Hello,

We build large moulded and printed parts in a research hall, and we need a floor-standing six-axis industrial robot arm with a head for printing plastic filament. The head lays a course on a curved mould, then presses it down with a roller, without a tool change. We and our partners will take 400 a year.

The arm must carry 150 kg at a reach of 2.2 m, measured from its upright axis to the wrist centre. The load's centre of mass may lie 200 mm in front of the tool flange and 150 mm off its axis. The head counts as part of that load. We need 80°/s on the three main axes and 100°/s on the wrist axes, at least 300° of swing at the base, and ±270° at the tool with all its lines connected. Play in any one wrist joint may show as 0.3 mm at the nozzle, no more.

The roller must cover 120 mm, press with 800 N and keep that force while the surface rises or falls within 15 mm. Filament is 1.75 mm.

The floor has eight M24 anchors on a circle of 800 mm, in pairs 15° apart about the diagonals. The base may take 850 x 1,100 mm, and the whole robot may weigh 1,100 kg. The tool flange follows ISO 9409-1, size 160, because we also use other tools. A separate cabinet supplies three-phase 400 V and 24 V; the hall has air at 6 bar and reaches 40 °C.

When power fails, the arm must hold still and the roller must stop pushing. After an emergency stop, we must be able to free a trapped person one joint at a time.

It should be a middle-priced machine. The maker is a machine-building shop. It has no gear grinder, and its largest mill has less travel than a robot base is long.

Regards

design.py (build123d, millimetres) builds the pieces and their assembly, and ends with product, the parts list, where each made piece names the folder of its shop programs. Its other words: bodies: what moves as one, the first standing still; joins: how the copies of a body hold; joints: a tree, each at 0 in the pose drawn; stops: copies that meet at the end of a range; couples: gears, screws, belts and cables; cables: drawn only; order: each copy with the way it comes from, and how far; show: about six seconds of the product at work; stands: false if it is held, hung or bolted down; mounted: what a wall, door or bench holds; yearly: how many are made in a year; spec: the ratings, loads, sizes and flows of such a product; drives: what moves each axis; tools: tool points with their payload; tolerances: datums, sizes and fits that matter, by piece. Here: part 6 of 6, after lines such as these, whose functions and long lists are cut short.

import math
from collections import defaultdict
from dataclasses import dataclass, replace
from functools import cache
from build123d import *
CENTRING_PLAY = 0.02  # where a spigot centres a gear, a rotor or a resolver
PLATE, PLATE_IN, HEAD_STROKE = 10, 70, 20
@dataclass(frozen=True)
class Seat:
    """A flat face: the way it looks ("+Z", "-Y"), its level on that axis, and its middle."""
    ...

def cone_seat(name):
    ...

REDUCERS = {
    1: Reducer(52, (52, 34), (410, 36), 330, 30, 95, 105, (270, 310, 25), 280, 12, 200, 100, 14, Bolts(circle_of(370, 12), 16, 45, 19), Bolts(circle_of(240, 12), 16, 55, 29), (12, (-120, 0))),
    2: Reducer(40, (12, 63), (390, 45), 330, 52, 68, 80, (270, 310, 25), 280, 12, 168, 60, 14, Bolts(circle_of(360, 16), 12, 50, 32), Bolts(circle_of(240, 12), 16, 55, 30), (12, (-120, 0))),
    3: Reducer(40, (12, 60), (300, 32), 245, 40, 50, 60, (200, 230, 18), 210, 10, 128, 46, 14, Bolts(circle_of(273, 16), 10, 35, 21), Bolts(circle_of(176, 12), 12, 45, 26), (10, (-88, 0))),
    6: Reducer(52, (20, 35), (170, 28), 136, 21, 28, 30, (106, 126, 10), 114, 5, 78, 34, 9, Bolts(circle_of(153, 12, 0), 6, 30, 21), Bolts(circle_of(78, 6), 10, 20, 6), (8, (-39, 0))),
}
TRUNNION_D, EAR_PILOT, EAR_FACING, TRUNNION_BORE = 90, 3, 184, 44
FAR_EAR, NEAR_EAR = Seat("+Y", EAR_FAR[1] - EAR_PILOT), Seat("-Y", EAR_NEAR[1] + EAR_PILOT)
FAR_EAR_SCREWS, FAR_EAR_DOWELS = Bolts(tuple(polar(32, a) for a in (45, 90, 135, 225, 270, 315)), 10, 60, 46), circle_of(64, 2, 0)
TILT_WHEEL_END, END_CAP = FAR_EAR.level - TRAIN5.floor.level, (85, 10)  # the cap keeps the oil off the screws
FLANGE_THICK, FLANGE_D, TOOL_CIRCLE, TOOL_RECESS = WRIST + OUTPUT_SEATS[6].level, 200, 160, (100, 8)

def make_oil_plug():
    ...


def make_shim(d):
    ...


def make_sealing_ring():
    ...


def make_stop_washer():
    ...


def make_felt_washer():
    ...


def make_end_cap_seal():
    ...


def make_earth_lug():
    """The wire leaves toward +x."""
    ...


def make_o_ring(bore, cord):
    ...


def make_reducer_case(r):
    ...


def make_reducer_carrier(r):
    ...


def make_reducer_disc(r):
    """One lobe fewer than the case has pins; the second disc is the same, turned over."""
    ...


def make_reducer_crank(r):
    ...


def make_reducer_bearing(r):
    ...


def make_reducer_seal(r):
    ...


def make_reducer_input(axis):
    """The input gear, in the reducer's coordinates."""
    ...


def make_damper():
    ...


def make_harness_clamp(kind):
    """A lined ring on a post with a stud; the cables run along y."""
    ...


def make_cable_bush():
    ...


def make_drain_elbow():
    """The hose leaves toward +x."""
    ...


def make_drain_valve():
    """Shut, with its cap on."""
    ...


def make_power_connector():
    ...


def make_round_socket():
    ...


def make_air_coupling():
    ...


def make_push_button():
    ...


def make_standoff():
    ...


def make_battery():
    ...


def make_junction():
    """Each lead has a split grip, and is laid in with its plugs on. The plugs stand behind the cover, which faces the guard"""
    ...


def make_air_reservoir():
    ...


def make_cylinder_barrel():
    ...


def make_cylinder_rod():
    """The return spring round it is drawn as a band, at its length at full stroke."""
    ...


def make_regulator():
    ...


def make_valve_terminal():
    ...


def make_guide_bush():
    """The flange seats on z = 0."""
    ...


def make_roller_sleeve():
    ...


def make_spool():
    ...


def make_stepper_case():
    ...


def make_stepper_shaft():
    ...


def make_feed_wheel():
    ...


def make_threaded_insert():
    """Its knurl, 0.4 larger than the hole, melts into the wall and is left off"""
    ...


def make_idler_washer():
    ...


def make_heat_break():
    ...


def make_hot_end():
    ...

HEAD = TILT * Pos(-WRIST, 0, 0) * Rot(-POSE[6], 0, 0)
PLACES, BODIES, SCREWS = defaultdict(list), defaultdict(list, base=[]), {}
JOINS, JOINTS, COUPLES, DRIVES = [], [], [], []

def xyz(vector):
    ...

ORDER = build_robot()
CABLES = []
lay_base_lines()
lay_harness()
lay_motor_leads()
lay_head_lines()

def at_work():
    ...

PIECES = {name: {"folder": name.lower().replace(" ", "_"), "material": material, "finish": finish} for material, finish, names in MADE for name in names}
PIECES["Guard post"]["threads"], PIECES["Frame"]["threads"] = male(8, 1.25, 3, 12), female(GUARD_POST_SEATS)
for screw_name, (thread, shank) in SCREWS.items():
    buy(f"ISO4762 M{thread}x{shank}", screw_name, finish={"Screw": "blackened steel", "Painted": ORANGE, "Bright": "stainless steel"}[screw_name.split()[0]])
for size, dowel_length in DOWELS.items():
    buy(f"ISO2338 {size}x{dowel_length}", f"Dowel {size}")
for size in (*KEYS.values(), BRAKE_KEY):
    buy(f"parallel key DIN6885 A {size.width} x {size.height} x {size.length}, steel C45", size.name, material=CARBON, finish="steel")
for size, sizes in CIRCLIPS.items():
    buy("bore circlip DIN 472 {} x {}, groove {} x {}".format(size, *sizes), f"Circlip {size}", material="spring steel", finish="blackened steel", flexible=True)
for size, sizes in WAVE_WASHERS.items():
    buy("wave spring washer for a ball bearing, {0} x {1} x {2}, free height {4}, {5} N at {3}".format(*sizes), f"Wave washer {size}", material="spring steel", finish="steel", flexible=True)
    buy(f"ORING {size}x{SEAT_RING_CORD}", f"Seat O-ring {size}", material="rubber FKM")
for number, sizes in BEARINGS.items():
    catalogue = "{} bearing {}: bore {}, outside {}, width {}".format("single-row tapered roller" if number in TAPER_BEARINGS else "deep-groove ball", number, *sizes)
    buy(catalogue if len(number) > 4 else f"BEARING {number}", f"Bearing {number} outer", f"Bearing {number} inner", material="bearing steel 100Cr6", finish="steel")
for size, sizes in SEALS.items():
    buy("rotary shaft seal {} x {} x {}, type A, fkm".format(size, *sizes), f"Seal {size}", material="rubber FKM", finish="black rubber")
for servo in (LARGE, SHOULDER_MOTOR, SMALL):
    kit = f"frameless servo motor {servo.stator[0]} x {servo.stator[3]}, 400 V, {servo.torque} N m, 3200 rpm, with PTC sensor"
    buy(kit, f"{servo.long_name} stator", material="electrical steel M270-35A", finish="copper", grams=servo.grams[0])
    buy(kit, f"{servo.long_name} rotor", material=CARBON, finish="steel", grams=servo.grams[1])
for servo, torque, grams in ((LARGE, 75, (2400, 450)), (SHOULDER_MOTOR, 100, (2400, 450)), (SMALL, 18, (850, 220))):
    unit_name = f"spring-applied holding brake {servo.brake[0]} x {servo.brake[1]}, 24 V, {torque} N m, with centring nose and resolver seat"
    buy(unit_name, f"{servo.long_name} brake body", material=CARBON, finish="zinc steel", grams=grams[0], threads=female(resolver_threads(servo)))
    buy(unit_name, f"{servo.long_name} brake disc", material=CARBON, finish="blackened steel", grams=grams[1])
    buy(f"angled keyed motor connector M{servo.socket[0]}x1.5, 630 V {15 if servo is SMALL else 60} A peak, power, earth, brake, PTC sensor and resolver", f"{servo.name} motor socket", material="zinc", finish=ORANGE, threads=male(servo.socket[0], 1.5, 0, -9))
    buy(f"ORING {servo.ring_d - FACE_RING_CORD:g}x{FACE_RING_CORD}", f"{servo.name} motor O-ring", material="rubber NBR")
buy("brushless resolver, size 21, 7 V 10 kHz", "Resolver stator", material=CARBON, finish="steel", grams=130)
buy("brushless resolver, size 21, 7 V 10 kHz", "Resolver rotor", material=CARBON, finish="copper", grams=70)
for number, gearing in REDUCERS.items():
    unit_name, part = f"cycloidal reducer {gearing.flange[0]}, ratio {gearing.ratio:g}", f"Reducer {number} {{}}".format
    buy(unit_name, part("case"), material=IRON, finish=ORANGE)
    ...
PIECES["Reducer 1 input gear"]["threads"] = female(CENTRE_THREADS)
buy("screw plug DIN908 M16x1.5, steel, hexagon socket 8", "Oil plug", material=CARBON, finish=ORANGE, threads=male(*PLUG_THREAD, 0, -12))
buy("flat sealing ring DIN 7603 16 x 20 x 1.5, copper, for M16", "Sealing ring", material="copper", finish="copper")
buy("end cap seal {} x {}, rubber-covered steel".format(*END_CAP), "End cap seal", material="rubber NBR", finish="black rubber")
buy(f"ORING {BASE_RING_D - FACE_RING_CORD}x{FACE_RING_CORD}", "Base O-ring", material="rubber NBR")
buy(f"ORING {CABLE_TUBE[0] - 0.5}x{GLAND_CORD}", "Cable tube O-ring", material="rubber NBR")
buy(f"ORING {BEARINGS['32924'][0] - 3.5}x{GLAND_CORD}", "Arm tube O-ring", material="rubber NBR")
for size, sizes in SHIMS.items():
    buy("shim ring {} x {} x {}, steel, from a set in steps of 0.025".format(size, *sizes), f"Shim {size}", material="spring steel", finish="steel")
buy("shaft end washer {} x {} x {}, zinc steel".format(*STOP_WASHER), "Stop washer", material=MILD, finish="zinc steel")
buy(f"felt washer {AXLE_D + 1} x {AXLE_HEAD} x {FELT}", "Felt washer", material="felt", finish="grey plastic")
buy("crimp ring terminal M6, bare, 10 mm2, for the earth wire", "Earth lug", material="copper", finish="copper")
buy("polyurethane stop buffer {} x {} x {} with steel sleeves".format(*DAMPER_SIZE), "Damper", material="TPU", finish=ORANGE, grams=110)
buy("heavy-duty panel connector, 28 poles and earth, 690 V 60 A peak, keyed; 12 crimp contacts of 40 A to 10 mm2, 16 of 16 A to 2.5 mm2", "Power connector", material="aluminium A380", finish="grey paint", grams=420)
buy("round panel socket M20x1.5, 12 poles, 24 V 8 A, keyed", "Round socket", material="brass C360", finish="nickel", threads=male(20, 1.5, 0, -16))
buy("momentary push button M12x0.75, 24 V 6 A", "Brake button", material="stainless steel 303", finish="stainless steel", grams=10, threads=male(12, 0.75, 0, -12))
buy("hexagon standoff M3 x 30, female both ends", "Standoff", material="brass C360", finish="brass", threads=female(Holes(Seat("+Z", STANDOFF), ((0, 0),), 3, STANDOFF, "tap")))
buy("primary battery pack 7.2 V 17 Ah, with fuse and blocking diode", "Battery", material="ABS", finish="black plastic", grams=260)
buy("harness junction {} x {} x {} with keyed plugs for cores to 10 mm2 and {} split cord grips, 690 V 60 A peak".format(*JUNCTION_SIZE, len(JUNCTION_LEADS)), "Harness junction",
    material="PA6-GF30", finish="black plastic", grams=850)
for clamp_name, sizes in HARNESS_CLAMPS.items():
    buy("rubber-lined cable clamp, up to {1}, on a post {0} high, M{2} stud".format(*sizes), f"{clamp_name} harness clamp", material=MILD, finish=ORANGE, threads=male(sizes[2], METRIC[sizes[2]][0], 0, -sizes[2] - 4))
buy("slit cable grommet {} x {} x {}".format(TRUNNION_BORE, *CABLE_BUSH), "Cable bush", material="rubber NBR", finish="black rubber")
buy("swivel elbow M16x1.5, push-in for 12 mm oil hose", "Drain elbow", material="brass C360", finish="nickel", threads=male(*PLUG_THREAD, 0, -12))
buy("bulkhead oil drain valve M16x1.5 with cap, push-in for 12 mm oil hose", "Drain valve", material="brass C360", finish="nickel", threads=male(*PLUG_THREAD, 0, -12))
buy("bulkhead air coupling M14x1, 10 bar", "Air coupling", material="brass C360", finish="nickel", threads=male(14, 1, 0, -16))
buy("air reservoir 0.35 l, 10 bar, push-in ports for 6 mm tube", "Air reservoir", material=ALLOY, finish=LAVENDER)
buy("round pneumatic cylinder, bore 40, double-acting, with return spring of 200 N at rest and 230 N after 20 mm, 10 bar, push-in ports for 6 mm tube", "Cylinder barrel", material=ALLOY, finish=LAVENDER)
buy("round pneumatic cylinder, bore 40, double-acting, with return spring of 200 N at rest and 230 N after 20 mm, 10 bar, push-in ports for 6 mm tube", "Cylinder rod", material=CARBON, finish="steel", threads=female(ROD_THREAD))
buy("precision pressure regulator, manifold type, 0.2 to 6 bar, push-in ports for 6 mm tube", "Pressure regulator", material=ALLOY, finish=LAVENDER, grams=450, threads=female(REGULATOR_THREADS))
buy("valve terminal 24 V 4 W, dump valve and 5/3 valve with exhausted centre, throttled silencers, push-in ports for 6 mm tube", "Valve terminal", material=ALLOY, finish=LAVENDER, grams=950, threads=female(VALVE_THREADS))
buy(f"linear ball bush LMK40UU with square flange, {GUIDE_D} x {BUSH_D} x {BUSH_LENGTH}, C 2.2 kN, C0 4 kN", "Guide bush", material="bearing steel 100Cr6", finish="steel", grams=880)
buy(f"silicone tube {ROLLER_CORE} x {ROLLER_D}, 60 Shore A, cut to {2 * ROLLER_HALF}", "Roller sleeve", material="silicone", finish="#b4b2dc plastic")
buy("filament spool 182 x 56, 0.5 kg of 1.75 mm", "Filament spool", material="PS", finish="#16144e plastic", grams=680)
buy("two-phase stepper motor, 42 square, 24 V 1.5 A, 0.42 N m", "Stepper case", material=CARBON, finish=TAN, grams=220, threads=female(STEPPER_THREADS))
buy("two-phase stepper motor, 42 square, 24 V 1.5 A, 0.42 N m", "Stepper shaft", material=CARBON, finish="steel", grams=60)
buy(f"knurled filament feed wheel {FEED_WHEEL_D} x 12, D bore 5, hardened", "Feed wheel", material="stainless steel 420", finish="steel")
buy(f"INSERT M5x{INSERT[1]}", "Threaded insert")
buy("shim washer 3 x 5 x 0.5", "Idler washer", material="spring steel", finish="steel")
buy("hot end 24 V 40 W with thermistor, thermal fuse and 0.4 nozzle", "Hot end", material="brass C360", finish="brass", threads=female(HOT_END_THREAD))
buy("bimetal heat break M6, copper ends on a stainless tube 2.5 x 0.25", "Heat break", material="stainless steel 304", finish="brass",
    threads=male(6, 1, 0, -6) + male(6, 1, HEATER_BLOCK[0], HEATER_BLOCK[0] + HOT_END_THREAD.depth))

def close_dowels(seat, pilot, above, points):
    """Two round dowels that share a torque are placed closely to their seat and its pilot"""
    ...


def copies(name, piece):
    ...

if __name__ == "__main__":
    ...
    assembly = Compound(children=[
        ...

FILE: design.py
        *copies("Reducer 1 crank", make_reducer_crank(REDUCERS[1])),  # Reducer 1 crank
        *copies("Reducer 1 disc", make_reducer_disc(REDUCERS[1])),  # Reducer 1 disc
        *copies("Reducer 1 seal", make_reducer_seal(REDUCERS[1])),  # Reducer 1 seal
        *copies("Case O-ring 330", make_o_ring(325, 3)),  # Case O-ring 330
        *copies("Reducer 2 case", make_reducer_case(REDUCERS[2])),  # Reducer 2 case
        *copies("Reducer 2 carrier", make_reducer_carrier(REDUCERS[2])),  # Reducer 2 carrier
        *copies("Reducer 2 input gear", make_reducer_input(2)),  # Reducer 2 input gear
        *copies("Reducer 2 main bearing", make_reducer_bearing(REDUCERS[2])),  # Reducer 2 main bearing
        *copies("Reducer 2 crank", make_reducer_crank(REDUCERS[2])),  # Reducer 2 crank
        *copies("Reducer 2 disc", make_reducer_disc(REDUCERS[2])),  # Reducer 2 disc
        *copies("Reducer 2 seal", make_reducer_seal(REDUCERS[2])),  # Reducer 2 seal
        *copies("Reducer 3 case", make_reducer_case(REDUCERS[3])),  # Reducer 3 case
        *copies("Reducer 3 carrier", make_reducer_carrier(REDUCERS[3])),  # Reducer 3 carrier
        *copies("Reducer 3 input gear", make_reducer_input(3)),  # Reducer 3 input gear
        *copies("Reducer 3 main bearing", make_reducer_bearing(REDUCERS[3])),  # Reducer 3 main bearing
        *copies("Reducer 3 crank", make_reducer_crank(REDUCERS[3])),  # Reducer 3 crank

        *copies("Reducer 3 disc", make_reducer_disc(REDUCERS[3])),  # Reducer 3 disc
        *copies("Reducer 3 seal", make_reducer_seal(REDUCERS[3])),  # Reducer 3 seal
        *copies("Case O-ring 245", make_o_ring(240, 3)),  # Case O-ring 245
        *copies("Reducer 6 case", make_reducer_case(REDUCERS[6])),  # Reducer 6 case
        *copies("Reducer 6 carrier", make_reducer_carrier(REDUCERS[6])),  # Reducer 6 carrier
        *copies("Reducer 6 input gear", make_reducer_input(6)),  # Reducer 6 input gear
        *copies("Reducer 6 main bearing", make_reducer_bearing(REDUCERS[6])),  # Reducer 6 main bearing
        *copies("Reducer 6 crank", make_reducer_crank(REDUCERS[6])),  # Reducer 6 crank
        *copies("Reducer 6 disc", make_reducer_disc(REDUCERS[6])),  # Reducer 6 disc
        *copies("Reducer 6 seal", make_reducer_seal(REDUCERS[6])),  # Reducer 6 seal
        *copies("Case O-ring 136", make_o_ring(131, 3)),  # Case O-ring 136
        *copies("Oil plug", make_oil_plug()),  # Oil plug
        *copies("Sealing ring", make_sealing_ring()),  # Sealing ring
        *copies("End cap seal", make_end_cap_seal()),  # End cap seal
        *copies("Base O-ring", make_o_ring(212.5, 2.5)),  # Base O-ring
        *copies("Cable tube O-ring", make_o_ring(79.5, 2)),  # Cable tube O-ring
        *copies("Arm tube O-ring", make_o_ring(116.5, 2)),  # Arm tube O-ring
        *copies("Shim 20", make_shim(20)),  # Shim 20
        *copies("Shim 90", make_shim(90)),  # Shim 90
        *copies("Shim 120", make_shim(120)),  # Shim 120
        *copies("Stop washer", make_stop_washer()),  # Stop washer
        *copies("Felt washer", make_felt_washer()),  # Felt washer
        *copies("Earth lug", make_earth_lug()),  # Earth lug
        *copies("Damper", make_damper()),  # Damper
        *copies("Power connector", make_power_connector()),  # Power connector
        *copies("Round socket", make_round_socket()),  # Round socket
        *copies("Brake button", make_push_button()),  # Brake button
        *copies("Standoff", make_standoff()),  # Standoff
        *copies("Battery", make_battery()),  # Battery
        *copies("Harness junction", make_junction()),  # Harness junction
        *copies("Tall harness clamp", make_harness_clamp("Tall")),  # Tall harness clamp
        *copies("Long harness clamp", make_harness_clamp("Long")),  # Long harness clamp
        *copies("Short harness clamp", make_harness_clamp("Short")),  # Short harness clamp
        *copies("Wide harness clamp", make_harness_clamp("Wide")),  # Wide harness clamp
        *copies("Small harness clamp", make_harness_clamp("Small")),  # Small harness clamp
        *copies("Cable bush", make_cable_bush()),  # Cable bush
        *copies("Drain elbow", make_drain_elbow()),  # Drain elbow
        *copies("Drain valve", make_drain_valve()),  # Drain valve
        *copies("Air coupling", make_air_coupling()),  # Air coupling
        *copies("Air reservoir", make_air_reservoir()),  # Air reservoir
        *copies("Cylinder barrel", make_cylinder_barrel()),  # Cylinder barrel
        *copies("Cylinder rod", make_cylinder_rod()),  # Cylinder rod
        *copies("Pressure regulator", make_regulator()),  # Pressure regulator
        *copies("Valve terminal", make_valve_terminal()),  # Valve terminal
        *copies("Guide bush", make_guide_bush()),  # Guide bush
        *copies("Roller sleeve", make_roller_sleeve()),  # Roller sleeve
        *copies("Filament spool", make_spool()),  # Filament spool
        *copies("Stepper case", make_stepper_case()),  # Stepper case
        *copies("Stepper shaft", make_stepper_shaft()),  # Stepper shaft
        *copies("Feed wheel", make_feed_wheel()),  # Feed wheel
        *copies("Threaded insert", make_threaded_insert()),  # Threaded insert
        *copies("Idler washer", make_idler_washer()),  # Idler washer
        *copies("Hot end", make_hot_end()),  # Hot end
        *copies("Heat break", make_heat_break()),  # Heat break
    ])

product = {
    "name": "Six-axis industrial robot with printing head",
    "yearly": 400,
    "pieces": PIECES,
    "bodies": dict(BODIES),
    "joins": JOINS,
    "joints": JOINTS,
    "couples": COUPLES,
    "stops": [{"joint": "press", "at": 0, "between": ["Near side plate-1", "Head adapter-1"]}, {"joint": "press", "at": HEAD_STROKE, "between": ["Guide bush-3", "Stop washer-1"]}],
    "drives": [*DRIVES,
               {"joint": "press", "by": ["Cylinder barrel-1", "Cylinder rod-1"], "rated": 900, "peak": 1100, "speed": 100},  # both cylinders together
               {"joint": "feed", "by": ["Stepper case-1", "Stepper shaft-1"], "rated": 0.3, "peak": 0.42, "speed": 720}],
    "tools": [{"on": "Tool flange-1", "at": xyz(HEAD.position), "payload_kg": 150}],  # the head is part of this payload, not on top of it
    "tolerances": {"Tilt housing": close_dowels(FAR_EAR, cone_seat("32918") + CENTRING_PLAY, EAR_PILOT / 2, FAR_EAR_DOWELS),
                   "Tilt output wheel": close_dowels(Seat("-Z", TILT_WHEEL_END), cone_seat("32918"), -EAR_PILOT / 2, FAR_EAR_DOWELS)},
    "cables": CABLES,
    "order": ORDER,
    "show": at_work(),
    "stands": False,
    "mounted": ["Base-1"],
    "spec": {"mates": [["Tool flange-1", f"PCD {TOOL_CIRCLE}"]], "grams": 935000},
}
